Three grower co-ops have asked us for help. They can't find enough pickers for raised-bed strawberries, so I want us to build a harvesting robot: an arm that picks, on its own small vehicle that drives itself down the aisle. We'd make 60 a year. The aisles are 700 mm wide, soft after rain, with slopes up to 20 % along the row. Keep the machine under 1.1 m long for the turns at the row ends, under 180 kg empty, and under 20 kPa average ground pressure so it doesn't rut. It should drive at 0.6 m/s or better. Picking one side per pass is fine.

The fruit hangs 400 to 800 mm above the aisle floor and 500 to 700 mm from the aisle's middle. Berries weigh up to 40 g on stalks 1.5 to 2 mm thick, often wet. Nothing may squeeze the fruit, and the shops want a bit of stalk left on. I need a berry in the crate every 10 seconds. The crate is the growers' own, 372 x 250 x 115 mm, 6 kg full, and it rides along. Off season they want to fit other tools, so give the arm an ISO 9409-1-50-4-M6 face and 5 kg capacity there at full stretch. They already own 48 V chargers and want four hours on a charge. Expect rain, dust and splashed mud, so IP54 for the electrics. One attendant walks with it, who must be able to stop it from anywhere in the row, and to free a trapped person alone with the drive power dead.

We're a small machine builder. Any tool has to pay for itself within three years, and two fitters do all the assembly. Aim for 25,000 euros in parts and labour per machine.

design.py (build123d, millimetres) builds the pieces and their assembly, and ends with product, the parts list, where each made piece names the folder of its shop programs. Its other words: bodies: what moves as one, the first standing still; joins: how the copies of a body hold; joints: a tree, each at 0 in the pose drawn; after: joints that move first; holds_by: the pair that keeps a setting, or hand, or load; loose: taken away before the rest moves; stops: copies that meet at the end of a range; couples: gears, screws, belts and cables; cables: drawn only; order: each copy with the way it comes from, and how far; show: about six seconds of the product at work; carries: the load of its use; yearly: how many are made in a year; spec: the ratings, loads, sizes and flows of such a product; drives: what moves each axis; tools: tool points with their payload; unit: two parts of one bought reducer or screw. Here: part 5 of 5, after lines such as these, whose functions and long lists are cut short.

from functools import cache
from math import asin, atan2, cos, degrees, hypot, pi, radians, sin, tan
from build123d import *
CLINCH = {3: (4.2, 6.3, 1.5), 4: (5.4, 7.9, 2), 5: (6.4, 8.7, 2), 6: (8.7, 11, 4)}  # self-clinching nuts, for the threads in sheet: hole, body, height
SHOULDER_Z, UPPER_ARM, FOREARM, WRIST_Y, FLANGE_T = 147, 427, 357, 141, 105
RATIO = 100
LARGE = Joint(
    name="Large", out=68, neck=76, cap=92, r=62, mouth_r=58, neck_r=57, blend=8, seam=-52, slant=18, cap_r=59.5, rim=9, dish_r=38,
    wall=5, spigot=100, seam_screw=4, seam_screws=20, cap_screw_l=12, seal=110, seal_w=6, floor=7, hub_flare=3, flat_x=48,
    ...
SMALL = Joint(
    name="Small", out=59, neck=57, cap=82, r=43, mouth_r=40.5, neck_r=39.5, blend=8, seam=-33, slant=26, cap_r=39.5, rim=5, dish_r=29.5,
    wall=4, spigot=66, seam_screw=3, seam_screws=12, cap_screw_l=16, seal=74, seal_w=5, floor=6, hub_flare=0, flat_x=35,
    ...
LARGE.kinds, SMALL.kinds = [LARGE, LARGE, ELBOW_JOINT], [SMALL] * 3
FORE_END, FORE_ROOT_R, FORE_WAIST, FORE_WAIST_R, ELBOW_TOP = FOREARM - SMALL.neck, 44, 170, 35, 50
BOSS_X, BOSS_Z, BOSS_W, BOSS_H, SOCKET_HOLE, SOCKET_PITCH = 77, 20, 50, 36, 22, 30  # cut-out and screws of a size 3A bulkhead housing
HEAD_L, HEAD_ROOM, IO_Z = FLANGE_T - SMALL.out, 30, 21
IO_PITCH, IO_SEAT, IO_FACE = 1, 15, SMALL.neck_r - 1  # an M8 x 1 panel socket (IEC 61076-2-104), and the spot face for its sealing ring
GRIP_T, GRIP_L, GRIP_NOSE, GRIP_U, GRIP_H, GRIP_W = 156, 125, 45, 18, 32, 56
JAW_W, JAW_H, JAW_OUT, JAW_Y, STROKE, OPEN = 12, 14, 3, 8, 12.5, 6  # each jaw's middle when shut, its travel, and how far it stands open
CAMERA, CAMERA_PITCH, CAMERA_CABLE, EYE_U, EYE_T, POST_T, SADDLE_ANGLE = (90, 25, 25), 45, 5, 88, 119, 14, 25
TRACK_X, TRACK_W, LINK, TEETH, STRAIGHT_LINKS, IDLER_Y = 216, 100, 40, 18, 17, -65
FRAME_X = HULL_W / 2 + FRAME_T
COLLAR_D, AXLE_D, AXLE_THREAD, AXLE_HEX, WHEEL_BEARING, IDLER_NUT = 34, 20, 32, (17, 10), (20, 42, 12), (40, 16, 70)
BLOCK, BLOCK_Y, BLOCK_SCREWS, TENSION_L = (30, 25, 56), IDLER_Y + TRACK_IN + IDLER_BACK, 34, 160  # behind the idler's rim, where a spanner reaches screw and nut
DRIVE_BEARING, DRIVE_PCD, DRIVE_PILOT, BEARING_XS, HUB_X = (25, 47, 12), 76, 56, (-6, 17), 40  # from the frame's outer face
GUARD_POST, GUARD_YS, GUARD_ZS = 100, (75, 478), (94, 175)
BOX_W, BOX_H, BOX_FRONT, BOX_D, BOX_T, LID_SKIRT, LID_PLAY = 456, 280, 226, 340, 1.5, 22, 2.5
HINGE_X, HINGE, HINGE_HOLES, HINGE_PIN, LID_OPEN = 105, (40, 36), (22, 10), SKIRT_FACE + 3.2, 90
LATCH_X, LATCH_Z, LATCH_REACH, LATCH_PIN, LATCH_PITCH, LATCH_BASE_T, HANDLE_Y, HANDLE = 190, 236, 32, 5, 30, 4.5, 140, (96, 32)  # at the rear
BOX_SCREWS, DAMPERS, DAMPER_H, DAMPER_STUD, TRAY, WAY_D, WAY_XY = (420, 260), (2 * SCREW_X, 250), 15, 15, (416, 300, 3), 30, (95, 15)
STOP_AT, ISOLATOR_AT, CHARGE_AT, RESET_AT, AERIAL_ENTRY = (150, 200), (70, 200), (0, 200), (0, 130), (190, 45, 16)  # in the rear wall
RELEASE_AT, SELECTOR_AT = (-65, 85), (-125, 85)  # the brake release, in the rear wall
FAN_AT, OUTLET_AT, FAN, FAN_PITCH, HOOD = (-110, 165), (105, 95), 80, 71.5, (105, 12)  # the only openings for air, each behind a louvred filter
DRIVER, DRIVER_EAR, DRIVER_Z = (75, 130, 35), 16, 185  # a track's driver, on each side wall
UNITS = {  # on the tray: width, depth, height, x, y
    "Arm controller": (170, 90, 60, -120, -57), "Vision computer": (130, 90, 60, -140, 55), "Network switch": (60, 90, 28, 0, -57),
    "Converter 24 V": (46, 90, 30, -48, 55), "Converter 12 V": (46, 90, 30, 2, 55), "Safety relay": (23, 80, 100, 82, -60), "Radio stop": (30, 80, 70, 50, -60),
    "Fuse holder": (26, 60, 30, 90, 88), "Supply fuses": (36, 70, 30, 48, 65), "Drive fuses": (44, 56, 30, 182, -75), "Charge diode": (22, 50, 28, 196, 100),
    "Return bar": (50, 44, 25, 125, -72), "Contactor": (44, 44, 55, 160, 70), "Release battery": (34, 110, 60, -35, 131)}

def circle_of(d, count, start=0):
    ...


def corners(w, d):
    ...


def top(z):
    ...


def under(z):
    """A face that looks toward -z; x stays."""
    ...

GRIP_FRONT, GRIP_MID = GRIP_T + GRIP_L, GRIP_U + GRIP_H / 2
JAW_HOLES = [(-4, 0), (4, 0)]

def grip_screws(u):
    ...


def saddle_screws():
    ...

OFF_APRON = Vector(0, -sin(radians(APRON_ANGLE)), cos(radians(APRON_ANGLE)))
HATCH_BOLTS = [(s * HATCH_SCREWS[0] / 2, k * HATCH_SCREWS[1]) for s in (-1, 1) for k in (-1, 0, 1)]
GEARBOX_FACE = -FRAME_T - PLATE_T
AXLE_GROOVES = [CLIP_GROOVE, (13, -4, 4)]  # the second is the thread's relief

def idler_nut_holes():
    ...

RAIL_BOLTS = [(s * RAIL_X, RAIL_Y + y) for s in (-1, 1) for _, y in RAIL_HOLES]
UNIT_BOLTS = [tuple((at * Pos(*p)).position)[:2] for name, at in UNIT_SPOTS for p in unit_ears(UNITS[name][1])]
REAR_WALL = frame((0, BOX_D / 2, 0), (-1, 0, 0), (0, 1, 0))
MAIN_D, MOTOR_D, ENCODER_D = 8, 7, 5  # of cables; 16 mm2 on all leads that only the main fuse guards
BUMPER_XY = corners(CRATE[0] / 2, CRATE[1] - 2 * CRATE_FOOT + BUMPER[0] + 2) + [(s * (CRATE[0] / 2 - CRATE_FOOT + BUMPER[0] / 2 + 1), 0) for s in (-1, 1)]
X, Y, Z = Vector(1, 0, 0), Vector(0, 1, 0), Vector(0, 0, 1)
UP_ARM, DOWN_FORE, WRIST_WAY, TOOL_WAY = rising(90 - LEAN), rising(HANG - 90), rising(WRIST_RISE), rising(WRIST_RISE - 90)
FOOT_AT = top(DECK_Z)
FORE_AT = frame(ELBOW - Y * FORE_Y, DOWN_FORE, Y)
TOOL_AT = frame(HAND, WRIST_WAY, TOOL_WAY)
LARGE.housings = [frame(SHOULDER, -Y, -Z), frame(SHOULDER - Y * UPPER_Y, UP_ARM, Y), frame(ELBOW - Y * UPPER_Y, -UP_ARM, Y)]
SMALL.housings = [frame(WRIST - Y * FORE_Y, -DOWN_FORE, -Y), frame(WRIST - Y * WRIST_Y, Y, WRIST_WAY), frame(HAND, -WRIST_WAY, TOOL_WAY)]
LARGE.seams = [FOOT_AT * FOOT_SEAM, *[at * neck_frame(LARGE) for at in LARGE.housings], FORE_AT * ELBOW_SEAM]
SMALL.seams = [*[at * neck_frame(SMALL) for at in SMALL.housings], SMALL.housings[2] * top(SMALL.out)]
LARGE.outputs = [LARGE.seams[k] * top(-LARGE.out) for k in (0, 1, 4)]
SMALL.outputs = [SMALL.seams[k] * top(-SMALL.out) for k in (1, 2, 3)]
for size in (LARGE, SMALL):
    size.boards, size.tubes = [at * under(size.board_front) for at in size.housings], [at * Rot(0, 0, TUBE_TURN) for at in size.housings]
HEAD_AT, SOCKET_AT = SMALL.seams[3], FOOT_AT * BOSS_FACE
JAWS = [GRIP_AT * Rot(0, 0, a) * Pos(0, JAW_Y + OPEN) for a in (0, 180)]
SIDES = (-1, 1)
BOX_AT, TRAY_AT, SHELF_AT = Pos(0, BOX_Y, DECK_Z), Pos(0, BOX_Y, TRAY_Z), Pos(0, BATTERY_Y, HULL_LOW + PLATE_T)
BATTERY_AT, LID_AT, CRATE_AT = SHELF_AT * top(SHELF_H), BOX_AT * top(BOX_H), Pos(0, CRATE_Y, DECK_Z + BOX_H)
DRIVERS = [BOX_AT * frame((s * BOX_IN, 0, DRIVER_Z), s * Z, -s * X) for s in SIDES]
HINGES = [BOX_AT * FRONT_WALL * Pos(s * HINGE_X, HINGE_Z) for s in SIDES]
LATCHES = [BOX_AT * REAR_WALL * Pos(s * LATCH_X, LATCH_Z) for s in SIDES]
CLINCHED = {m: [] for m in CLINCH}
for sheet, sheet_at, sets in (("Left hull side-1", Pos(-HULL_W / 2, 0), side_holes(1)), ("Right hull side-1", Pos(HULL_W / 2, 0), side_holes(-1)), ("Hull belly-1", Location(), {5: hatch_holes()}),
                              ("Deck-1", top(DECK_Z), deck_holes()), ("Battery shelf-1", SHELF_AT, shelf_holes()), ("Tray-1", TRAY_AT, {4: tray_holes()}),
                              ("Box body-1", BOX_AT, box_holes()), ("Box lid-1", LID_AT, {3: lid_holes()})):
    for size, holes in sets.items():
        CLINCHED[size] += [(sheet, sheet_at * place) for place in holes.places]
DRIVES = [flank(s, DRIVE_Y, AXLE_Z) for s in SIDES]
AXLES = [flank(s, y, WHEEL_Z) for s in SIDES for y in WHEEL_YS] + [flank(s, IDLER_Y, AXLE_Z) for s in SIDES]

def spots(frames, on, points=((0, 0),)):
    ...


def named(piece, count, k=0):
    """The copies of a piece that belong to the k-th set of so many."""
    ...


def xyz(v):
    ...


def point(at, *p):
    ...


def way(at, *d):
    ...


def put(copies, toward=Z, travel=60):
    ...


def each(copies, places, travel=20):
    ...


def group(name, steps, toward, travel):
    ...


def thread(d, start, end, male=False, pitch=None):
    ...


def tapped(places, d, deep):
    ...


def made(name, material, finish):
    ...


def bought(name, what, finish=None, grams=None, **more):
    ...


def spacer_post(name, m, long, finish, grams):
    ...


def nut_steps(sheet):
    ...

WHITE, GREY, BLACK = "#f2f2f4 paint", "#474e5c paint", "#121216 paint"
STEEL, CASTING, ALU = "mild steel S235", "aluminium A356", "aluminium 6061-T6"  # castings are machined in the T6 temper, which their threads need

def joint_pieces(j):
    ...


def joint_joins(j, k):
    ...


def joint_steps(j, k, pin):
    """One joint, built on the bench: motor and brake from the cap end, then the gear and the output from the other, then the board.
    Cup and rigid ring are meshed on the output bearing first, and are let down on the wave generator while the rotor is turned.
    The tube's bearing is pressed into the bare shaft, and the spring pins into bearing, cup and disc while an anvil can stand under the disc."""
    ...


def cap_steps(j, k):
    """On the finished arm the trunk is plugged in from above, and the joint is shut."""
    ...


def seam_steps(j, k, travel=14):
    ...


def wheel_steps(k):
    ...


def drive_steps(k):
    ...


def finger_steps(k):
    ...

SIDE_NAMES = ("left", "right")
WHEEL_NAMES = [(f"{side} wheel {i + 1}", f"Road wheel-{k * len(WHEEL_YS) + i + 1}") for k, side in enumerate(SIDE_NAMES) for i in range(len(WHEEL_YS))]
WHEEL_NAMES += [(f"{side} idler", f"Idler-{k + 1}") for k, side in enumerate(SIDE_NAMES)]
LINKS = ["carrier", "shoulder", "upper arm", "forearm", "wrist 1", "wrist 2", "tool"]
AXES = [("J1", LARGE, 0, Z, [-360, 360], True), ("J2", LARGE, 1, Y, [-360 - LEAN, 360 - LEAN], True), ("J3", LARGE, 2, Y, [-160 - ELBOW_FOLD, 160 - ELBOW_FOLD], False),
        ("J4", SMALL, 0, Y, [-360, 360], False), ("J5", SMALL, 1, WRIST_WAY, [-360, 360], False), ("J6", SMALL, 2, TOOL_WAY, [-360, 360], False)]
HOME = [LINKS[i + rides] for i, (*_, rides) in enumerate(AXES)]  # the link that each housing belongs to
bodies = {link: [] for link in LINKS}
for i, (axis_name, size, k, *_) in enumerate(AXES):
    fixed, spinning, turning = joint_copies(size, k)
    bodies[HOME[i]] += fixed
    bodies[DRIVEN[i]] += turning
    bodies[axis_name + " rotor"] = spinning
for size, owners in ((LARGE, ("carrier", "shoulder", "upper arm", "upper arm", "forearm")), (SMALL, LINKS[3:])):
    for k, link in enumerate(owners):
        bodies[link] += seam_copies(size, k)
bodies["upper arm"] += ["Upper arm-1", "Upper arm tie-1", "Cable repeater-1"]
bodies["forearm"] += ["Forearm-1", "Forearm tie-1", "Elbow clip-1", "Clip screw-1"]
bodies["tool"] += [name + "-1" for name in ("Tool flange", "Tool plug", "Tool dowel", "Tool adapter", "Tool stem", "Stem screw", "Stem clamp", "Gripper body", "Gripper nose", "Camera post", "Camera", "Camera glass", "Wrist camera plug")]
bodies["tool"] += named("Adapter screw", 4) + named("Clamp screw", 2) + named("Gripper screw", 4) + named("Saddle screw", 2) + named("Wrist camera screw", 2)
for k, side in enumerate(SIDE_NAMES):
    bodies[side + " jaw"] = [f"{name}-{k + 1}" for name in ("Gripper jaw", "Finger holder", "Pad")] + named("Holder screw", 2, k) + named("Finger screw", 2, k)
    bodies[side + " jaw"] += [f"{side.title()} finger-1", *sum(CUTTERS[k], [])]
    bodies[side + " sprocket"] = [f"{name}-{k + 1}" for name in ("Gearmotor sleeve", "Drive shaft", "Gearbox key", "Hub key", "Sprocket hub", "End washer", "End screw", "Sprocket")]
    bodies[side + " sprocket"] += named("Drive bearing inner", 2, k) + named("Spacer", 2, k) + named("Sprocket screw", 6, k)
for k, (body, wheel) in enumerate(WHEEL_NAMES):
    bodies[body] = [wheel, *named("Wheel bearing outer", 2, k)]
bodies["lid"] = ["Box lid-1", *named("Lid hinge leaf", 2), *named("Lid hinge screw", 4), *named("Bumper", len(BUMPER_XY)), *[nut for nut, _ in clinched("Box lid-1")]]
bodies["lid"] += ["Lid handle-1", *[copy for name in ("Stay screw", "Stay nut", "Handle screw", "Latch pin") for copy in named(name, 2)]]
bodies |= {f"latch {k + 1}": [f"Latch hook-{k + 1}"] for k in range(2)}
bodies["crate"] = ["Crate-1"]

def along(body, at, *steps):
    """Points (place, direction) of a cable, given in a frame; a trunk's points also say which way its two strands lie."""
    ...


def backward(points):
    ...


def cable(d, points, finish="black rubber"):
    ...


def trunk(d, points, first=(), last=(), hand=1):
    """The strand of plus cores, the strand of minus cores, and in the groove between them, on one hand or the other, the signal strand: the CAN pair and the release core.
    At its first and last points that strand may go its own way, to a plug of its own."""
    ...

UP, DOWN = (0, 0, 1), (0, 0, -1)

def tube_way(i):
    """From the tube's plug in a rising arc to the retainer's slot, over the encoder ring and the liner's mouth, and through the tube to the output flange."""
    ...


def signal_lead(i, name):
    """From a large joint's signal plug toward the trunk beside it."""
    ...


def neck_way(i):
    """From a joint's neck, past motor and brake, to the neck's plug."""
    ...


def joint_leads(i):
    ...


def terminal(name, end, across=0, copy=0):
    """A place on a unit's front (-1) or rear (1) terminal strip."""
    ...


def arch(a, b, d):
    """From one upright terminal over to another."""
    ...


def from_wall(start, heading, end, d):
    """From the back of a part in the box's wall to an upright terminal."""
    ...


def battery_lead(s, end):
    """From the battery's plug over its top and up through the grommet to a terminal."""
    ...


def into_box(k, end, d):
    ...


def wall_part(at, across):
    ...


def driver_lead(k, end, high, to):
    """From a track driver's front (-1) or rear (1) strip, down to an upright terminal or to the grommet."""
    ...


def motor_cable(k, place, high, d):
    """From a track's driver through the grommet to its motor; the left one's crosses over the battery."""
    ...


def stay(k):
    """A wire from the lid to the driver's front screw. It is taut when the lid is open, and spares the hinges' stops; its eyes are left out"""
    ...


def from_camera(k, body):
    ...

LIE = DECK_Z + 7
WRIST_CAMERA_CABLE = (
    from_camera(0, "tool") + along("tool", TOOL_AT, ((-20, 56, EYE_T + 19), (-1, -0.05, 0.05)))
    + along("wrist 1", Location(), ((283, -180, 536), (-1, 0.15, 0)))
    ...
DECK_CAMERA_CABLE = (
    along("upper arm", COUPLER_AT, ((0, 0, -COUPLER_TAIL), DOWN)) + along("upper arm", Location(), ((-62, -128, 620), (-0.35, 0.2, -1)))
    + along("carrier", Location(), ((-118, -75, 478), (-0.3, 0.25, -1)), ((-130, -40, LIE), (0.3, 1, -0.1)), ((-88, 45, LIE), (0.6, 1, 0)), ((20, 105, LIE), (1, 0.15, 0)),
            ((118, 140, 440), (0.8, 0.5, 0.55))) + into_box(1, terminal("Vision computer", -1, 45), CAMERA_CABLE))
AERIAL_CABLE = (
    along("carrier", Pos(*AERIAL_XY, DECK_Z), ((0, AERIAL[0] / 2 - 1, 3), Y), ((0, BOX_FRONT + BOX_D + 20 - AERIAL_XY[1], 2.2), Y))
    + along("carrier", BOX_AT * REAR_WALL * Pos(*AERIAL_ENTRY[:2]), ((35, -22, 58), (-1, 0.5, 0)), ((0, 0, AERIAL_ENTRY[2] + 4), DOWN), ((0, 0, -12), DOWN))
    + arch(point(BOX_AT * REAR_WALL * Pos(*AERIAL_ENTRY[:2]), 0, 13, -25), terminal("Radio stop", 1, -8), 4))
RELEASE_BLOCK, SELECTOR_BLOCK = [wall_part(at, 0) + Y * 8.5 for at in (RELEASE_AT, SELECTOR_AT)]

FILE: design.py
RELEASE_CABLES = [cable(3, points, "brown rubber") for points in (
    along("carrier", Location(), (terminal("Release battery", -1), UP), (RELEASE_BLOCK + Vector(-40, 0, 8), X), (RELEASE_BLOCK + Vector(-18, 0, 8), X)),
    along("carrier", Location(), (RELEASE_BLOCK + X * 18, X), (SELECTOR_BLOCK - X * 18, X)),
    from_wall(wall_part(SELECTOR_AT, 12), -Y, terminal("Arm controller", 1, -5), 3),
    *[along("carrier", Location(), (point(DRIVERS[k], 0, DRIVER[1] / 2 - 8, DRIVER[2]), -s * X), (end + Vector(0, -20, 20), DOWN), (end, Y))
      for k, s in enumerate(SIDES) for end in [wall_part(SELECTOR_AT, -5 * s)]])]

# Supply rails:
#   48 V, 75 A with every motor at its rating, 142 A with every motor at its peak: battery (management board, and a fuse of its own for its lead) > 100 A fuse > isolator
#     > supply fuses, 10 A and 5 A > both converters; and > two contactors in series > drive fuses
#   48 V arm, 47 A rated and 74 A peak (a large joint 13 and 20, a small one 3 and 5): 50 A fuse > arm controller (precharge and dump) > arm cable, 6 mm2 and two 40 A contacts a pole
#     > J1 to J3 boards in a chain, four cores of 1.3 mm2 and four 23 A contacts a pole (92 A); the CAN pair and the release core run with them, to a plug of their own
#   48 V wrist, 9 A rated and 15 A peak: 15 A fuse on the elbow's board > J4 to J6 boards, three cores of 0.5 mm2 and three 7 A contacts a pole (21 A)
#   48 V tracks, each 10 A rated and 30 A peak: 25 A fuse > track driver
#   Charging: socket > 30 A fuse and blocking diode, which leaves its contacts dead > main fuse. Each 48 V load's black lead ends on the return bar; the other cables hold both their cores
#   24 V, 10 A: converter > safety relay, radio stop, contactor coils, controller logic, fan, the release battery's charger. Brakes and gripper take 24 V from the converter on their joint's board
#   24 V release, 1.5 A: release battery > button > selector > arm controller's logic and the release core, which a diode on each board leads to its brake and logic; or > one track driver's brake
#   12 V, 10 A: converter > vision computer and network switch; both cameras take 5 V from the computer's USB
# Each joint's board drives its motor (red lead) and brake (blue lead), and reads both encoder rings with sensors of its own.
# Each track driver runs its motor and brake (orange cable) and reads its encoder (green cable); the computer commands both by CAN.
# The stop button, the radio stop that the attendant wears, and the charge socket's pilot contacts reach the safety relay. It has arm controller and track drivers brake with their motors at once,
# and drops both contactors half a second later; all brakes then fall in. Only the reset button starts it again, and only if both contactors' mirror contacts report them open.
# After a stop, or with a flat battery, one person lifts a brake without drive power: the selector picks one joint or one track, and the brake is off while the button is held.
# A joint's board then shorts its windings, so that the arm can be pushed but sinks only slowly.
# The arm's strands are drawn as round cords; they are bundles of single PTFE cores, whose contacts go into their plugs after threading
cables = [
    *trunk(LARGE.trunk_d, along("carrier", SOCKET_AT, ((0, 0, -10), DOWN, X)) + along("carrier", FOOT_AT, ((30, 0, BOSS_Z), -X, Y), ((0, 0, BOSS_Z + 30), UP, Y)) + backward(tube_way(0)),
           last=signal_lead(0, "tube"), hand=-1),
    *trunk(LARGE.trunk_d, tube_way(1) + neck_way(0), signal_lead(1, "tube"), signal_lead(0, "neck"), -1),
    *trunk(LARGE.trunk_d, backward(neck_way(1)) + neck_way(2), signal_lead(1, "neck"), signal_lead(2, "neck"), -1),
    *trunk(SMALL.trunk_d, tube_way(2) + along("forearm", FORE_AT, ((0, 0, -30), UP, Y), ((30, 0, 0), X, Y), ((FORE_END, 0, 0), X, Y)) + neck_way(3)),
    *trunk(SMALL.trunk_d, tube_way(3) + neck_way(4)), *trunk(SMALL.trunk_d, tube_way(4) + neck_way(5)),
    cable(SMALL.trunk_d, tube_way(5) + along("tool", HEAD_AT, ((0, 0, IO_Z - 13), UP), ((13, 0, IO_Z), X), ((IO_FACE - 9, 0, IO_Z), X))),
    *[lead for i in range(len(AXES)) for lead in joint_leads(i)],
    cable(4, along("tool", TOOL_AT, ((-IO_FACE - 23, 0, SMALL.out + IO_Z + 4.5), UP), ((-IO_FACE - 23, 0, 100), UP), ((-25, -30, 130), (1, -0.4, 0.1)), ((16, -30, 132), (1, 0.2, 0.1)), ((GRIP_MID, -18, GRIP_T), UP)), "#c8c84a rubber"),
    cable(CAMERA_CABLE, WRIST_CAMERA_CABLE), cable(CAMERA_CABLE, DECK_CAMERA_CABLE),
    cable(CAMERA_CABLE, from_camera(1, "carrier") + along("carrier", Location(), ((54, -74, 430), (1, 0.45, 0.3)), ((98, -45, 443), (0.6, 1, 0.05)), ((132, 60, LIE + 8), (0.2, 1, -0.15)), ((150, 150, 420), (0.1, 1, 0.4)))
          + into_box(2, terminal("Vision computer", -1, 25), CAMERA_CABLE)),
    cable(12, along("carrier", SOCKET_AT, ((0, 0, 97), UP)) + along("carrier", Location(), ((250, -2, LIE + 4), (1, 0, -0.1)), ((306, 52, LIE + 2), (0, 1, 0)), ((255, 118, LIE + 10), (-1, 0.5, 0.25)))
          + into_box(0, terminal("Arm controller", -1, 60), 12)),
    cable(MAIN_D, battery_lead(1, terminal("Fuse holder", 1)), "red rubber"), cable(MAIN_D, battery_lead(-1, terminal("Return bar", 1))),
    cable(6, from_wall(point(BOX_AT * REAR_WALL, CHARGE_AT[0] - 4, CHARGE_AT[1], -30), -Y, terminal("Charge diode", -1), 6), "red rubber"),
    cable(6, from_wall(point(BOX_AT * REAR_WALL, CHARGE_AT[0] + 4, CHARGE_AT[1], -30), -Y, terminal("Return bar", 1, -9), 6)),
    *[cable(MAIN_D, from_wall(wall_part(ISOLATOR_AT, x), -Y, terminal(*to), MAIN_D), "red rubber") for x, to in ((-8, ("Fuse holder", -1, -4)), (8, ("Contactor", 1)))],
    *[cable(MAIN_D, arch(terminal(*a), terminal(*b), MAIN_D), "red rubber") for a, b in (
        (("Charge diode", 1), ("Fuse holder", -1, 5)), (("Contactor", 1, -12), ("Supply fuses", 1)), (("Contactor", -1), ("Contactor", -1, 0, 1)), (("Contactor", 1, 0, 1), ("Drive fuses", 1)))],
    cable(6, arch(terminal("Drive fuses", -1, -14), terminal("Arm controller", 1, 70), 6), "red rubber"),
    cable(6, arch(terminal("Return bar", -1, -16), terminal("Arm controller", -1, 76), 6)),
    *[cable(6, driver_lead(k, -1, 20, terminal("Drive fuses", -1, 14 * k - 2)), "red rubber") for k in range(2)],
    *[cable(6, driver_lead(k, -1, 8, terminal("Return bar", -1, 16 * k))) for k in range(2)],
    cable(3, driver_lead(0, -1, -10, terminal("Vision computer", 1, 50)), "violet rubber"),
    *[cable(3, driver_lead(k, -1, -19, terminal("Safety relay", -1, 6 * s)), "grey rubber") for k, s in enumerate(SIDES)],
    cable(3, along("carrier", Location(), *[(point(DRIVERS[k], -28 * s, 8 - DRIVER[1] / 2, DRIVER[2]), X) for k, s in enumerate(SIDES)]), "violet rubber"),
    *[motor_cable(*row) for row in ((0, 3, 15, MOTOR_D), (0, 4, -15, ENCODER_D), (1, 0, 15, MOTOR_D), (1, 5, -15, ENCODER_D))],
    *[cable(4, arch(terminal(*a), terminal(*b), 4), colour + " rubber") for a, b, colour in (
        (("Return bar", 1, -18), ("Converter 24 V", 1, -12), "black"), (("Return bar", 1, 14), ("Converter 12 V", 1, -12), "black"),
        (("Supply fuses", -1, -8), ("Converter 24 V", 1), "red"), (("Supply fuses", -1, 8), ("Converter 12 V", 1), "red"), (("Converter 24 V", -1, 10), ("Safety relay", 1), "blue"),
        (("Converter 24 V", -1, 16), ("Radio stop", 1, 6), "blue"), (("Radio stop", -1), ("Safety relay", 1, -8), "yellow"),
        (("Contactor", -1, -14), ("Safety relay", -1, 8), "grey"), (("Contactor", -1, -14, 1), ("Safety relay", -1, -8), "grey"),
        (("Converter 24 V", -1, -10), ("Arm controller", 1, 20), "blue"), (("Converter 12 V", -1, -10), ("Vision computer", -1, 0), "yellow"), (("Converter 12 V", -1, 10), ("Network switch", -1, 15), "yellow"),
        (("Safety relay", -1, 4), ("Contactor", -1, 14), "blue"), (("Safety relay", -1, -4), ("Contactor", -1, 14, 1), "blue"), (("Safety relay", 1, -5), ("Arm controller", 1, 45), "grey"),
        (("Network switch", 1, -15), ("Arm controller", 1, -30), "grey"), (("Network switch", 1, 0), ("Vision computer", -1, -30), "grey"))],
    *[cable(4, from_wall(start, -Y, terminal("Safety relay", 1, x), 4), "yellow rubber")
      for start, x in ((wall_part(STOP_AT, 0), 5), (wall_part(RESET_AT, 0), 8), (point(BOX_AT * REAR_WALL, CHARGE_AT[0], CHARGE_AT[1] + 6, -30), 2))],
    cable(4, AERIAL_CABLE),
    cable(4, arch(terminal("Converter 24 V", 1, 14), terminal("Release battery", 1), 4), "blue rubber"), *RELEASE_CABLES,
    *[cable(1.6, from_wall(point(BOX_AT * REAR_WALL, FAN_AT[0] + 30 + x, FAN_AT[1] - 28, -BOX_T - 25), -Y, terminal("Converter 24 V", -1, -x), 1.6), colour + " rubber")
      for x, colour in ((-2, "red"), (2, "black"))],
    stay(0), stay(1),
]

GRIPPER, GEARMOTOR = "servo gripper 24 V 50 N, motor with rack and pinion", "right-angle servo gearmotor IP65, 48 V 400 W, 40:1 bevel-planetary gearbox, with brake, encoder and a sealed 8 mm hexagon shaft end for a crank"
DEPTH_CAMERA, STOP, ISOLATOR = "stereo depth camera, USB 5 V 3 W", "emergency stop button 22 mm, two opening contacts", "battery isolator switch 22 mm, 60 V 125 A"
TORQUE_HINGE, LATCH, RESET = "cranked torque hinge 40 x 36, 2.5 N m, with a stop", "rotary hook latch with a friction brake", "reset button 22 mm, one closing contact"
RELEASE, SELECTOR = "hand-held hold-to-run button IP54 with a magnet in its back, on a self-winding reel with 2.5 m of cable and a 22 mm neck", "rotary selector switch 22 mm, eight ways"
WHEEL_BALLS, DRIVE_BALLS, ARM_CONNECTOR = "sealed ball bearing 6004-2RS", "sealed ball bearing 6005-2RS", "heavy-duty connector size 3A, 60 V, four power contacts of 40 A and four for signals"
pieces = joint_pieces(LARGE) | joint_pieces(SMALL)
for row in (("Left hull side", STEEL, BLACK), ("Right hull side", STEEL, BLACK), ("Hull belly", STEEL, BLACK), ("Arm plate", STEEL, "zinc steel"), ("Deck", STEEL, GREY), ("Front panel", STEEL, GREY),
            ("Name plate", "aluminium 5052-H32", "#ecdfe0 paint"), ("Track frame", STEEL, BLACK), ("Tension block", STEEL, "zinc steel"), ("Axle", "steel C45", "zinc steel"),
            ("Road wheel", ALU, "black anodised aluminium"), ("Idler", ALU, "black anodised aluminium"), ("Drive housing", ALU, "black anodised aluminium"),
            ("Drive shaft", "alloy steel 42CrMo4", "blackened steel"), ("Spacer", "stainless steel 303", "stainless steel"), ("Sprocket hub", "steel C45", "blackened steel"),
            ("Sprocket", "alloy steel 42CrMo4", BLACK), ("Track guard", "aluminium 5052-H32", BLACK), ("Idler nut", STEEL, "zinc steel"), ("Hatch", STEEL, BLACK),
            ("Battery shelf", "aluminium 5052-H32", "aluminium"), ("Box body", "steel DC01", BLACK), ("Box side", "steel DC01", BLACK), ("Box lid", "steel DC01", BLACK),
            ("Tray", "aluminium 5052-H32", "aluminium"), ("Camera foot", "PA12", "white plastic"), ("Foot", CASTING, WHITE), ("Upper arm", CASTING, WHITE), ("Forearm", CASTING, WHITE),
            ("Tool flange", ALU, WHITE), ("Tool adapter", ALU, "aluminium"), ("Tool stem", ALU, "#141418 anodised aluminium"), ("Stem clamp", "PA12", "#d5dae4 plastic"),
            ("Camera post", "PA12", "white plastic"), ("Finger holder", ALU, "aluminium"), ("Left finger", "stainless steel 420", "stainless steel"),
            ("Right finger", "stainless steel 420", "stainless steel"), ("Blade shim", "stainless steel 304", "stainless steel"),
            ("Blade", "stainless steel 420", "stainless steel"), ("Anvil", "acetal (POM)", "white plastic"), ("Pad", "rubber EPDM", "black rubber"),
            ("Battery rail", "acetal (POM)", "black plastic"), ("Lid gasket", "foam", "black rubber"), ("Hatch gasket", "foam", "black rubber"),
            ("Slot cover", "stainless steel 304", "stainless steel"), ("Elbow drive board", "FR4", "green")):
    pieces |= made(*row)
# Every screw goes in with medium threadlocker, unless a remark at its piece says otherwise
for what, names in {
        "ISO7380 M6x16": "Arm plate screw", "ISO4762 M8x12": "Frame screw", "ISO4762 M8x25": "Block screw, Foot screw",
        f"ISO4017 M10x{TENSION_L}": "Tension screw", "ISO4032 M10": "Tension nut", "ISO7089 M16": "Axle washer", "ISO7040 M16": "Axle nut",
        "ISO4762 M8x30": "Drive screw", "ISO4762 M8x20": "End screw, Sprocket screw", "ISO7380 M6x12": "Guard screw",
        "ISO7380 M6x10": "Shelf screw, Box screw, Tray screw", "ISO7380 M4x12": "Driver screw", "ISO10511 M4": "Driver nut, Stay nut", "ISO7380 M4x8": "Stay screw, Handle screw, Clip screw, Crank clip screw, Reel screw",
        "ISO7380 M4x10": "Unit screw, Camera foot screw", "ISO7380 M4x16": "Rail screw", "ISO7380 M4x20": "Fan screw",
        "ISO7380 M5x10": "Hatch screw", "ISO4762 M6x12": "Battery screw", "ISO4032 M6": "Shoulder nut", "FOOT 10x3": "Bumper", **{f"CLINCH M{m}": f"Clinch nut M{m}" for m in CLINCH},
        "ISO7380 M3x10": "Wall hinge screw", "ISO7380 M3x6": "Lid hinge screw", "ISO4762 M3x8": "Steering camera screw", "ISO4762 M3x10": "Socket screw", "ISO2338 6x14": "Tool dowel",
        "ISO4762 M6x16": "Adapter screw", "ISO7380 M8x30": "Stem screw", "ISO4762 M5x20": "Clamp screw", "ISO4762 M4x45": "Gripper screw", "ISO4762 M3x25": "Holder screw",
        "ISO10642 M3x8": "Finger screw, Latch screw", "ISO7380 M2.5x5": "Left blade screw", "ISO7380 M2.5x6": "Anvil screw", "ISO4762 M4x12": "Saddle screw", "ISO4762 M3x16": "Wrist camera screw"}.items():
    for name in names.split(", "):
        pieces |= bought(name, what)
for row in (("Gearmotor sleeve", GEARMOTOR, "steel", 400), ("Gearbox key", "parallel key DIN 6885 A 6 x 6 x 40", "steel", 11),
            ("Hub key", "parallel key DIN 6885 A 8 x 7 x 28", "steel", 11), ("End washer", "shaft end washer 8.4 x 36 x 4", "zinc steel", 30),
            ("Battery", "sealed lithium battery pack IP65, 48 V 40 Ah, 100 A and 150 A peak, with protection board, thermistor and its own fuse", "#27456e plastic", 18000), ("Track driver", "servo driver 48 V 30 A peak with brake output and a 24 V release input", "aluminium", 450),
            ("Arm controller", "arm controller 48 V 50 A, 80 A peak, with safety inputs, brake release input, precharge and dump", "dark grey paint", 1500), ("Vision computer", "vision computer 12 V 60 W", "aluminium", 1300),
            ("Network switch", "network switch 12 V 4 W", "dark grey paint", 250), ("Converter 24 V", "DC converter 48 V to 24 V 10 A", "aluminium", 320),
            ("Converter 12 V", "DC converter 48 V to 12 V 10 A", "aluminium", 300), ("Safety relay", "two-channel safety relay 24 V with monitored reset, and instant and delayed outputs", "yellow plastic", 200),
            ("Fuse holder", "fuse holder with 100 A 80 V fuse", "black plastic", 90), ("Return bar", "insulated bus bar 150 A", "black plastic", 110),
            ("Supply fuses", "covered fuse block with 10 A and 5 A 80 V fuses", "black plastic", 60), ("Drive fuses", "covered fuse block with one 50 A and two 25 A 80 V fuses", "black plastic", 110),
            ("Charge diode", "blocking diode module 100 V 40 A with a 30 A fuse", "black plastic", 50), ("Contactor", "DC contactor 100 A, 150 A peak, coil 24 V, with a mirror contact", "black plastic", 300),
            ("Radio stop", "two-channel radio stop receiver 24 V, with its hand transmitter", "yellow plastic", 150), ("Aerial", "puck aerial with a magnet foot", "#6f9cc0 plastic", 110),
            ("Filter hood", "louvred filter IP54 for an 80 mm fan", "black plastic", 45), ("Latch base", LATCH, "chrome", 20), ("Latch hook", LATCH, "chrome", 16),
            ("Latch pin", "self-clinching pin 5 x 8", "stainless steel", 1.2), ("Wheel bearing inner", WHEEL_BALLS, "steel", 25), ("Wheel bearing outer", WHEEL_BALLS, "steel", 44),
            ("Drive bearing inner", DRIVE_BALLS, "steel", 29), ("Drive bearing outer", DRIVE_BALLS, "steel", 51),
            ("Release battery", "backup battery module 24 V 1.5 Ah, with charger, protection board, thermistor and a 3 A fuse", "dark grey plastic", 420),
            ("Wall hinge leaf", TORQUE_HINGE, "chrome", 18), ("Lid hinge leaf", TORQUE_HINGE, "chrome", 12),
            ("Crate", "stacking crate 372 x 250 x 115, polypropylene", "#2b9cf0 plastic", 620), ("Camera glass", DEPTH_CAMERA, "black plastic", 6),
            ("Arm socket", ARM_CONNECTOR, "#8e989c paint", 45), ("Arm plug", ARM_CONNECTOR, "#a3adb0 paint", 90),
            ("Gripper nose", GRIPPER, "#16161c paint", 110), ("Cable repeater", "in-line USB repeater, moulded on its cable", "#10121e plastic", 25)):
    pieces |= bought(*row)
pieces |= bought("Circlip", "circlip DIN 471 20", "blackened steel", 1.5, material="spring steel")
pieces |= bought("Apron screw", "ISO7380 M5x10", "stainless steel") | bought("Deck screw", "ISO7380 M5x10", "stainless steel")
pieces["Axle"]["threads"] = [thread(16, (0, 0, AXLE_GROOVES[1][1]), (0, 0, -AXLE_THREAD), True)]
pieces["Idler nut"]["threads"] = tapped(idler_nut_holes()[0].places, 16, IDLER_NUT[1])
pieces |= spacer_post("Guard post", 6, GUARD_POST, "zinc steel", 66)
pieces |= bought("Shoulder screw", "shoulder screw DIN 923 M6 x 4", "stainless steel", 7, threads=[thread(6, (0, 0, 0), (0, 0, -9), True)])
pieces |= bought("Charge socket", "charge socket 60 V 30 A with two pilot contacts and a cap", "black plastic", 40, threads=[thread(20, (0, 0, 0), (0, 0, -12), True, 1.5)])
pieces |= bought("Charge socket nut", "lock nut M20 x 1.5", "black plastic", 2, threads=[thread(20, (0, 0, 0), (0, 0, 5), pitch=1.5)])
pieces |= bought("Gearmotor", GEARMOTOR, "dark grey paint", 3900, threads=tapped(spots([top(GEARBOX_FACE)], Location(), circle_of(DRIVE_PCD, 4, 45)), 8, 14))
pieces |= bought("Drive seal", "rotary lip seal 30 x 47 x 7", "black rubber", 12, material="rubber NBR")
pieces |= bought("Track", "rubber track 100 x 40 x 52 links with steel cords and core bars", "#1b1c20 rubber", 5200, material="rubber NR")
pieces |= bought("Grommet", "membrane grommet for a 30 mm hole and six cables", "black rubber", 5, material="rubber EPDM")
pieces |= bought("Crank plug", "rubber plug for a 20 mm hole", "black rubber", 2, material="rubber EPDM")
pieces |= bought("Crank clip", "plastic snap-in clip for a 14 mm tube", "black plastic", 2, material="PA6")
pieces |= bought("Hand crank", "hand crank of 14 mm tube, 380 long, 70 throw, with an 8 mm hexagon socket and a spring that pushes it off", "zinc steel", 350)
pieces |= bought("Hand unit", RELEASE, "yellow plastic", 90)
pieces |= bought("Damper", "rubber-metal mount 20 x 15 M6", "black plastic", 15, threads=[thread(6, (0, 0, 0), (0, 0, -DAMPER_STUD), True), thread(6, (0, 0, DAMPER_H), (0, 0, DAMPER_H - 8))])
pieces |= bought("Lid handle", "bow handle 96 mm, M4", "black anodised aluminium", 20, threads=tapped([Pos(s * HANDLE[0] / 2, 0) * under(0) for s in SIDES], 4, 10))
for name, m, seal in (("Arm gland", 20, ""), ("Camera gland", 20, ", with a split reducing seal for a 5 mm cable"), ("Aerial gland", 16, ", with a split seal")):
    pieces |= bought(name, f"cable gland M{m} x 1.5{seal}", "black plastic", m / 2, threads=[thread(m, (0, 0, 0), (0, 0, -8), True, 1.5)])
    pieces |= bought(name + " nut", f"gland lock nut M{m} x 1.5", "black plastic", 2, threads=[thread(m, (0, 0, 0), (0, 0, 5), pitch=1.5)])
for head, contacts, what, colour in (("Stop button", "Stop contacts", STOP, "red"), ("Isolator knob", "Isolator contacts", ISOLATOR, "red"), ("Reset button", "Reset contacts", RESET, "blue"),
                                     ("Release reel", "Release contacts", RELEASE, "black"), ("Release selector", "Selector contacts", SELECTOR, "black")):
    pieces |= bought(head, what, colour + " plastic", 35, threads=[thread(22, (0, 0, 0), (0, 0, -14), True, 1.5)])
    pieces |= bought(contacts, what, "dark grey plastic", 60, threads=[thread(22, (0, 0, 0), (0, 0, 14), pitch=1.5)])
pieces["Release reel"]["grams"] = 220
pieces |= bought("Fan", "fan 80 mm 24 V 2 W", "black plastic", 80, threads=tapped(spots([under(0)], Location(), corners(FAN_PITCH, FAN_PITCH)), 4, 12))
pieces |= bought("Camera", DEPTH_CAMERA, "#e2e4e8 paint", 66, threads=tapped([Pos(0, s * CAMERA_PITCH / 2) * under(0) for s in SIDES], 3, 5.5))
pieces |= bought("Tool plug", "sealed M8 x 1 panel socket with angled plug", "black plastic", 12, threads=[thread(8, (0, 0, 0), (0, 0, -9), True, IO_PITCH)])
for name in ("Wrist camera plug", "Steering camera plug"):
    pieces |= bought(name, "angled USB Type-C plug, moulded on its cable", "black plastic", 5)
pieces |= bought("Elbow clip", "P-clip for a 5 mm cable", "white plastic", 1, material="PA6")
pieces |= bought("Gripper body", GRIPPER, "#5a6f9a paint", 300, threads=tapped([top(-GRIP_FRONT) * at for at in grip_screws(-GRIP_H / 2)], 4, 9))
pieces |= bought("Gripper jaw", GRIPPER, "steel", 18, threads=tapped(spots([top(JAW_OUT)], Location(), JAW_HOLES), 3, 7))
for name in ("Upper arm tie", "Forearm tie"):
    pieces |= bought(name, "cable tie 4.8 x 370", "white plastic", 2, material="PA6", flexible=True)

SPIGOTS = {LARGE: [*named("Large output flange", 2), "Upper arm-1", "Upper arm-1", "Large output flange-3"], SMALL: ["Forearm-1", *named("Small output flange", 3)]}
SOCKETS = {LARGE: ["Foot-1", *named("Large housing", 3), "Forearm-1"], SMALL: [*named("Small housing", 3), "Tool flange-1"]}
joins = [join for _, size, k, *_ in AXES for join in joint_joins(size, k)]
for size in (LARGE, SMALL):
    for k, spigot in enumerate(SPIGOTS[size]):
        joins += [[f"{size.name} seam pin-{k + 1}", spigot, "press"], [f"{size.name} band-{k + 1}", SOCKETS[size][k], "press"]]
for k, (_, wheel) in enumerate(WHEEL_NAMES):
    joins += [[outer, wheel, "press"] for outer in named("Wheel bearing outer", 2, k)] + [[f"Circlip-{k + 1}", f"Axle-{k + 1}", "snap"]]
for k, side in enumerate(SIDE_NAMES):
    joins += [[outer, f"Drive housing-{k + 1}", "press"] for outer in named("Drive bearing outer", 2, k)]
    joins += [[f"Drive seal-{k + 1}", f"Drive housing-{k + 1}", "press"], [f"Pad-{k + 1}", f"{side.title()} finger-1", "glue"],
              [f"{side.title()} hull side-1", "Hull belly-1", "weld"], [f"Box side-{k + 1}", "Box body-1", "weld"]]  # MIG on the hull, TIG on the box
joins += [[f"Clinch nut M{m}-{k + 1}", sheet, "press"] for m, nuts in CLINCHED.items() for k, (sheet, _) in enumerate(nuts)]
joins += [[bumper, "Box lid-1", "glue"] for bumper in named("Bumper", len(BUMPER_XY))]
joins += [[pin, "Box lid-1", "stake"] for pin in named("Latch pin", 2)] + [["Lid gasket-1", "Box body-1", "glue"], ["Hatch gasket-1", "Hull belly-1", "glue"], ["Grommet-1", "Box body-1", "press"], ["Aerial-1", "Deck-1", "magnet"], ["Hand unit-1", "Box body-1", "magnet"]]
joins += [["Hand crank-1", clip, "snap"] for clip in named("Crank clip", 2)] + [[plug, "Deck-1", "press"] for plug in named("Crank plug", 2)]

joins += [["Name plate-1", "Front panel-1", "glue"], ["Wrist camera plug-1", "Camera-1", "press"], ["Steering camera plug-1", "Camera-2", "press"],
          ["Upper arm tie-1", "Upper arm-1", "tie"], ["Upper arm tie-1", "Cable repeater-1", "tie"], ["Forearm tie-1", "Forearm-1", "tie"]]

REAR, FRONT = Y, -Y
order = [
    {"put": ["Hull belly-1"]}, *nut_steps("Hull belly-1"), *group("left side", [{"put": ["Left hull side-1"]}, *nut_steps("Left hull side-1")], -X, 60),
    *group("right side", [{"put": ["Right hull side-1"]}, *nut_steps("Right hull side-1")], X, 60), *drive_steps(0), *drive_steps(1),
    *[step for k in range(len(AXLES)) for step in wheel_steps(k)],
    {"put": named("Track", 2), "in_place": "wound"},  # endless: laid over the wheels with the idler slid back, then tensioned
    *[step for k, s in enumerate(SIDES) for step in (put(named("Guard post", 4, k), s * X), put(f"Track guard-{k + 1}", s * X), put(named("Guard screw", 4, k), s * X))],
    *group("shelf", [{"put": ["Battery shelf-1"]}, *nut_steps("Battery shelf-1"), put(named("Shoulder screw", 2), Z, 15), put(named("Shoulder nut", 2), -Z, 15),
                     put(named("Battery rail", 2), Z, 15), put(named("Rail screw", len(RAIL_BOLTS)), Z, 20)], Z, 330),
    put(named("Shelf screw", 4), -Z, 20),
    put("Arm plate-1"), put(named("Arm plate screw", 3), -X, 25), put(named("Arm plate screw", 3, 1), X, 25),
    put("Front panel-1", OFF_APRON), put("Name plate-1", OFF_APRON), *group("deck", [{"put": ["Deck-1"]}, *nut_steps("Deck-1")], Z, 120),
    put(named("Apron screw", 4), OFF_APRON), put(named("Deck screw", 6)),
    put(named("Crank plug", 2), Z, 20), put(named("Crank clip", 2), Z, 20), put(named("Crank clip screw", 2), Z, 25),
    *group("box", [{"put": ["Box body-1"]}, *nut_steps("Box body-1"), put("Box side-1", -X), put("Box side-2", X), put(["Arm gland-1", *named("Camera gland", 2)], FRONT, 20),
                   put(["Arm gland nut-1", *named("Camera gland nut", 2)], REAR, 20)], Z, 60),
    put(named("Box screw", 4)), put("Grommet-1", Z, 300), put(named("Damper", 4), Z, 300),
    *group("tray", [{"put": ["Tray-1"]}, *nut_steps("Tray-1"), put([name + "-1" for name in UNITS] + ["Contactor-2"]), put(named("Unit screw", len(UNIT_BOLTS)))], Z, 300),
    put(named("Tray screw", 4), Z, 300),
    *[step for k, s in enumerate(SIDES) for step in (put(f"Track driver-{k + 1}", -s * X, 20), put(named("Driver screw", 2, k), s * X, 20), put(named("Driver nut", 2, k), -s * X, 20))],
    put(["Stop button-1", "Reset button-1", "Release reel-1", "Release selector-1", "Isolator knob-1", "Charge socket-1", "Aerial gland-1"], REAR, 40),
    put(["Stop contacts-1", "Reset contacts-1", "Release contacts-1", "Isolator contacts-1", "Charge socket nut-1"], FRONT, 40),
    {"put": ["Selector contacts-1"], "path": [xyz(FRONT * 15), xyz(Z * BOX_H)]}, {"put": ["Aerial gland nut-1"], "path": [xyz(FRONT * 15), xyz(Z * BOX_H)]}, put("Aerial-1"),
    put("Fan-1", FRONT, 20), put(named("Filter hood", 2), REAR, 20), put(named("Fan screw", 8), REAR, 25), put("Reel screw-1", REAR, 40), put("Hand unit-1", REAR, 20), put("Lid gasket-1", Z, 20),
    {"group": "lid", "steps": [{"put": ["Box lid-1"]}, *nut_steps("Box lid-1"), put(named("Latch pin", 2), FRONT, 12), put(named("Bumper", len(BUMPER_XY)), Z, 10),
                               put("Lid handle-1", Z, 15), put(named("Handle screw", 2), -Z, 30), put(named("Stay screw", 2), Z, 15), put(named("Stay nut", 2), -Z, 30)]},
    {"put": ["@lid"], "turn": {"at": xyz(point(HINGES[0], 0, 0, HINGE_PIN)), "axis": xyz(X), "angle": LID_OPEN}, "from": xyz(FRONT), "travel": 30},
    *[put([f"Wall hinge leaf-{k + 1}", f"Lid hinge leaf-{k + 1}"], FRONT, 20) for k in range(2)], put(named("Wall hinge screw", 4) + named("Lid hinge screw", 4), FRONT, 20),
    *[put([f"Latch base-{k + 1}", f"Latch hook-{k + 1}"], REAR, 20) for k in range(2)], put(named("Latch screw", 4), REAR, 20),
    *group("foot", [{"put": ["Foot-1"]}, put("Arm socket-1", X, 20), put(named("Socket screw", 2), X, 20), put("Arm plug-1", X, 20)], Z, 60), put(named("Foot screw", 4), Z, 90),
    *group("steering camera", [{"put": ["Camera foot-1"]}, put(["Camera-2", "Camera glass-2"], FRONT), put(named("Steering camera screw", 2), REAR, 20)], Z, 60), put(named("Camera foot screw", 2)),
    *group("shoulder", [*joint_steps(LARGE, 0, 0),  # joined on the bench, where a driver reaches all round its seams
                        *group("J2", [*joint_steps(LARGE, 1, 1), *group("upper arm", [{"put": ["Upper arm-1"]}, put(["Large seam pin-3", "Large seam pin-4"], Y, 12)], UP_ARM, 40),
                                      *seam_steps(LARGE, 2)], FRONT, 60), *seam_steps(LARGE, 1)], Z, 60), *seam_steps(LARGE, 0),
    *group("J3", joint_steps(LARGE, 2, 4), UP_ARM, 40), *seam_steps(LARGE, 3),
    *group("forearm", [{"put": ["Forearm-1"]}, put("Small seam pin-1", FRONT, 12)], REAR, 40), *seam_steps(LARGE, 4),
    *group("J4", joint_steps(SMALL, 0, 1), DOWN_FORE, 30), *seam_steps(SMALL, 0), *group("J5", joint_steps(SMALL, 1, 2), FRONT, 40), *seam_steps(SMALL, 1, 100),
    *group("J6", joint_steps(SMALL, 2, 3), WRIST_WAY, 40), *seam_steps(SMALL, 2),
    put("Tool flange-1", TOOL_WAY, 40), *seam_steps(SMALL, 3), put("Tool plug-1", -WRIST_WAY, 20), put("Tool dowel-1", TOOL_WAY, 20),
    *[step for _, size, k, *_ in AXES for step in cap_steps(size, k)],
    *group("stem", [{"put": ["Tool adapter-1"]}, put("Tool stem-1", TOOL_WAY, 20), put("Stem screw-1", -TOOL_WAY, 40)], TOOL_WAY, 30), put(named("Adapter screw", 4), TOOL_WAY, 30),
    *group("wrist camera", [{"put": ["Camera post-1"]}, put(["Camera-1", "Camera glass-1"], TOOL_WAY, 20), put(named("Wrist camera screw", 2), -TOOL_WAY, 25)], WRIST_WAY, 30),
    *each(named("Saddle screw", 2), [TOOL_AT * at for at in saddle_screws()]), put("Stem clamp-1", TOOL_WAY, 110), put(named("Clamp screw", 2), -WRIST_WAY, 30),
    put(["Gripper body-1", "Gripper nose-1", *named("Gripper jaw", 2)], WRIST_WAY, 30), put(named("Gripper screw", 4), -WRIST_WAY, 55), *finger_steps(0), *finger_steps(1),
    put("Cable repeater-1", -X, 40), {"put": ["Upper arm tie-1", "Forearm tie-1"], "in_place": "tied"}, put("Elbow clip-1", REAR, 10), put("Clip screw-1", REAR, 15),
    put("Wrist camera plug-1", FRONT, 15), put("Steering camera plug-1", X, 15),
    put("Battery-1", REAR, 560), put(named("Battery screw", 2), Z, 20), put("Hatch gasket-1", REAR, 10), put("Hatch-1", REAR, 10), put(named("Hatch screw", len(HATCH_BOLTS)), REAR, 20), put("Hand crank-1"), put("Crate-1"),
]

OVER_CRATE, AT_BERRY = {"J2": -36, "J3": -64, "J4": 122}, {"J2": 0, "J3": 0, "J4": 0}
product = {
    "name": "Strawberry harvesting mobile manipulator",
    "yearly": 60,
    "pieces": pieces,
    "bodies": bodies,
    "joins": joins,
    "joints": [
        *[{"name": name, "type": "hinge", "on": LINKS[i], "moves": LINKS[i + 1], "at": xyz(point(j.housings[k], 0, 0, j.roller_front - j.roller_w / 2)), "axis": xyz(axis), "range": span}
          for i, (name, j, k, axis, span, _) in enumerate(AXES)],
        *[{"name": name + " rotor", "type": "hinge", "on": HOME[i], "moves": name + " rotor", "at": xyz(j.housings[k].position), "axis": xyz(axis)} for i, (name, j, k, axis, *_) in enumerate(AXES)],
        *[{"name": side + " jaw", "type": "slide", "on": "tool", "moves": side + " jaw", "at": xyz(JAWS[k].position), "axis": xyz(way(JAWS[k], 0, 1, 0)), "range": [-OPEN, STROKE - OPEN]}
          for k, side in enumerate(SIDE_NAMES)],
        *[{"name": side + " track", "type": "hinge", "on": "carrier", "moves": side + " sprocket", "at": xyz(point(DRIVES[k], 0, 0, BEARING_XS[1])), "axis": xyz(X)} for k, side in enumerate(SIDE_NAMES)],
        *[{"name": body, "type": "hinge", "on": "carrier", "moves": body, "at": xyz(point(AXLES[k], 0, 0, TRACK_X - FRAME_X)), "axis": xyz(X)} for k, (body, _) in enumerate(WHEEL_NAMES)],
        {"name": "lid", "type": "hinge", "on": "carrier", "moves": "lid", "at": xyz(point(HINGES[0], 0, 0, HINGE_PIN)), "axis": xyz(X), "range": [0, LID_OPEN],
         "holds_by": ["Wall hinge leaf-1", "Lid hinge leaf-1"], "after": {"latch 1": 90, "latch 2": 90}},
        *[{"name": f"latch {k + 1}", "type": "hinge", "on": "carrier", "moves": f"latch {k + 1}", "at": xyz(point(at, 0, 0, LATCH_BASE_T + 1.5)), "axis": xyz(-Y), "range": [0, 90],
           "holds_by": [f"Latch base-{k + 1}", f"Latch hook-{k + 1}"]} for k, at in enumerate(LATCHES)],
        {"name": "crate", "type": "slide", "on": "lid", "moves": "crate", "at": xyz(CRATE_AT.position), "axis": xyz(Z), "range": [0, 60], "loose": True}],
    "stops": [*[{"joint": side + " jaw", "at": end, "between": pair} for k, side in enumerate(SIDE_NAMES)
                for end, pair in ((-OPEN, ["Blade-1", "Anvil-1"]), (STROKE - OPEN, [f"Gripper jaw-{k + 1}", "Gripper nose-1"]))],
              *[{"joint": f"latch {k + 1}", "at": end, "between": [f"Latch hook-{k + 1}", f"{other}-{k + 1}"]} for k in range(2) for end, other in ((0, "Latch pin"), (90, "Latch base"))],
              {"joint": "lid", "at": 0, "between": ["Box lid-1", "Lid gasket-1"]}, {"joint": "lid", "at": LID_OPEN, "between": ["Lid hinge leaf-1", "Wall hinge leaf-1"]}],
    "couples": [
        *[{"follows": name + " rotor", "drive": name, "ratio": RATIO if rides else -RATIO, "between": [f"{j.name} wave generator-{k + 1}", f"{j.name} flexspline-{k + 1}"], "unit": True}
          for name, j, k, _, _, rides in AXES],
        {"follows": "right jaw", "drive": "left jaw", "ratio": 1, "between": ["Gripper jaw-2", "Gripper jaw-1"], "unit": True},
        *[{"follows": body, "drive": SIDE_NAMES[s] + " track", "between": [wheel, f"Sprocket-{s + 1}"], "belt": f"Track-{s + 1}"} for body, wheel in WHEEL_NAMES for s in [int(body.startswith("right"))]]],
    "drives": [
        # large: 1.8 N m less 0.05 for the seals, x 100 x 0.8, and 2.55 N m in starts; its gear bears 140 N m on average and 204 in starts. Small: 0.41 N m less 0.04; its gear bears 51 and 70
        # Stretched level with 5 kg the shoulder holds 135 N m; its brake holds 250
        *[{"joint": name, "by": [f"{j.name} stator-{k + 1}", f"{j.name} rotor-{k + 1}"], "rated": 140 if j is LARGE else 28, "peak": 200 if j is LARGE else 54, "speed": 180, "brake": True}
          for name, j, k, *_ in AXES],
        {"joint": "left jaw", "by": ["Gripper nose-1", "Gripper jaw-1"], "rated": 40, "peak": 50, "speed": 50},
        *[{"joint": side + " track", "by": [f"Gearmotor-{k + 1}", f"Gearmotor sleeve-{k + 1}"], "rated": 45, "peak": 120, "speed": 350, "brake": True} for k, side in enumerate(SIDE_NAMES)]],
    "tools": [{"on": "Tool flange-1", "at": xyz(point(TOOL_AT, 0, 0, FLANGE_T)), "payload_kg": 5}],
    "cables": cables,
    "order": order,
    "show": [{"move": {"left track": 240, "right track": 240, "left jaw": STROKE - OPEN}, "seconds": 1}, {"move": {"J2": 8, "J3": -6, "J4": -2, "J5": 12, "J6": 20}, "seconds": 0.8}, {"move": {"left jaw": -OPEN}, "seconds": 0.4},
             {"move": {**OVER_CRATE, "J5": 0, "J6": 0}, "seconds": 1.2}, {"move": {"J1": 105, "J5": 10, "J6": 45}, "seconds": 1}, {"move": {"left jaw": STROKE - OPEN}, "seconds": 0.4},
             {"move": {"J1": 0, "J5": 0, "J6": 0}, "seconds": 1}, {"move": {**AT_BERRY, "left jaw": 0}, "seconds": 1.2}],
    "carries": [{"on": ["Box lid-1"], "newtons": 60}],  # a crate full of fruit
    "spec": {"grams": 140000, "volts": 48},
}
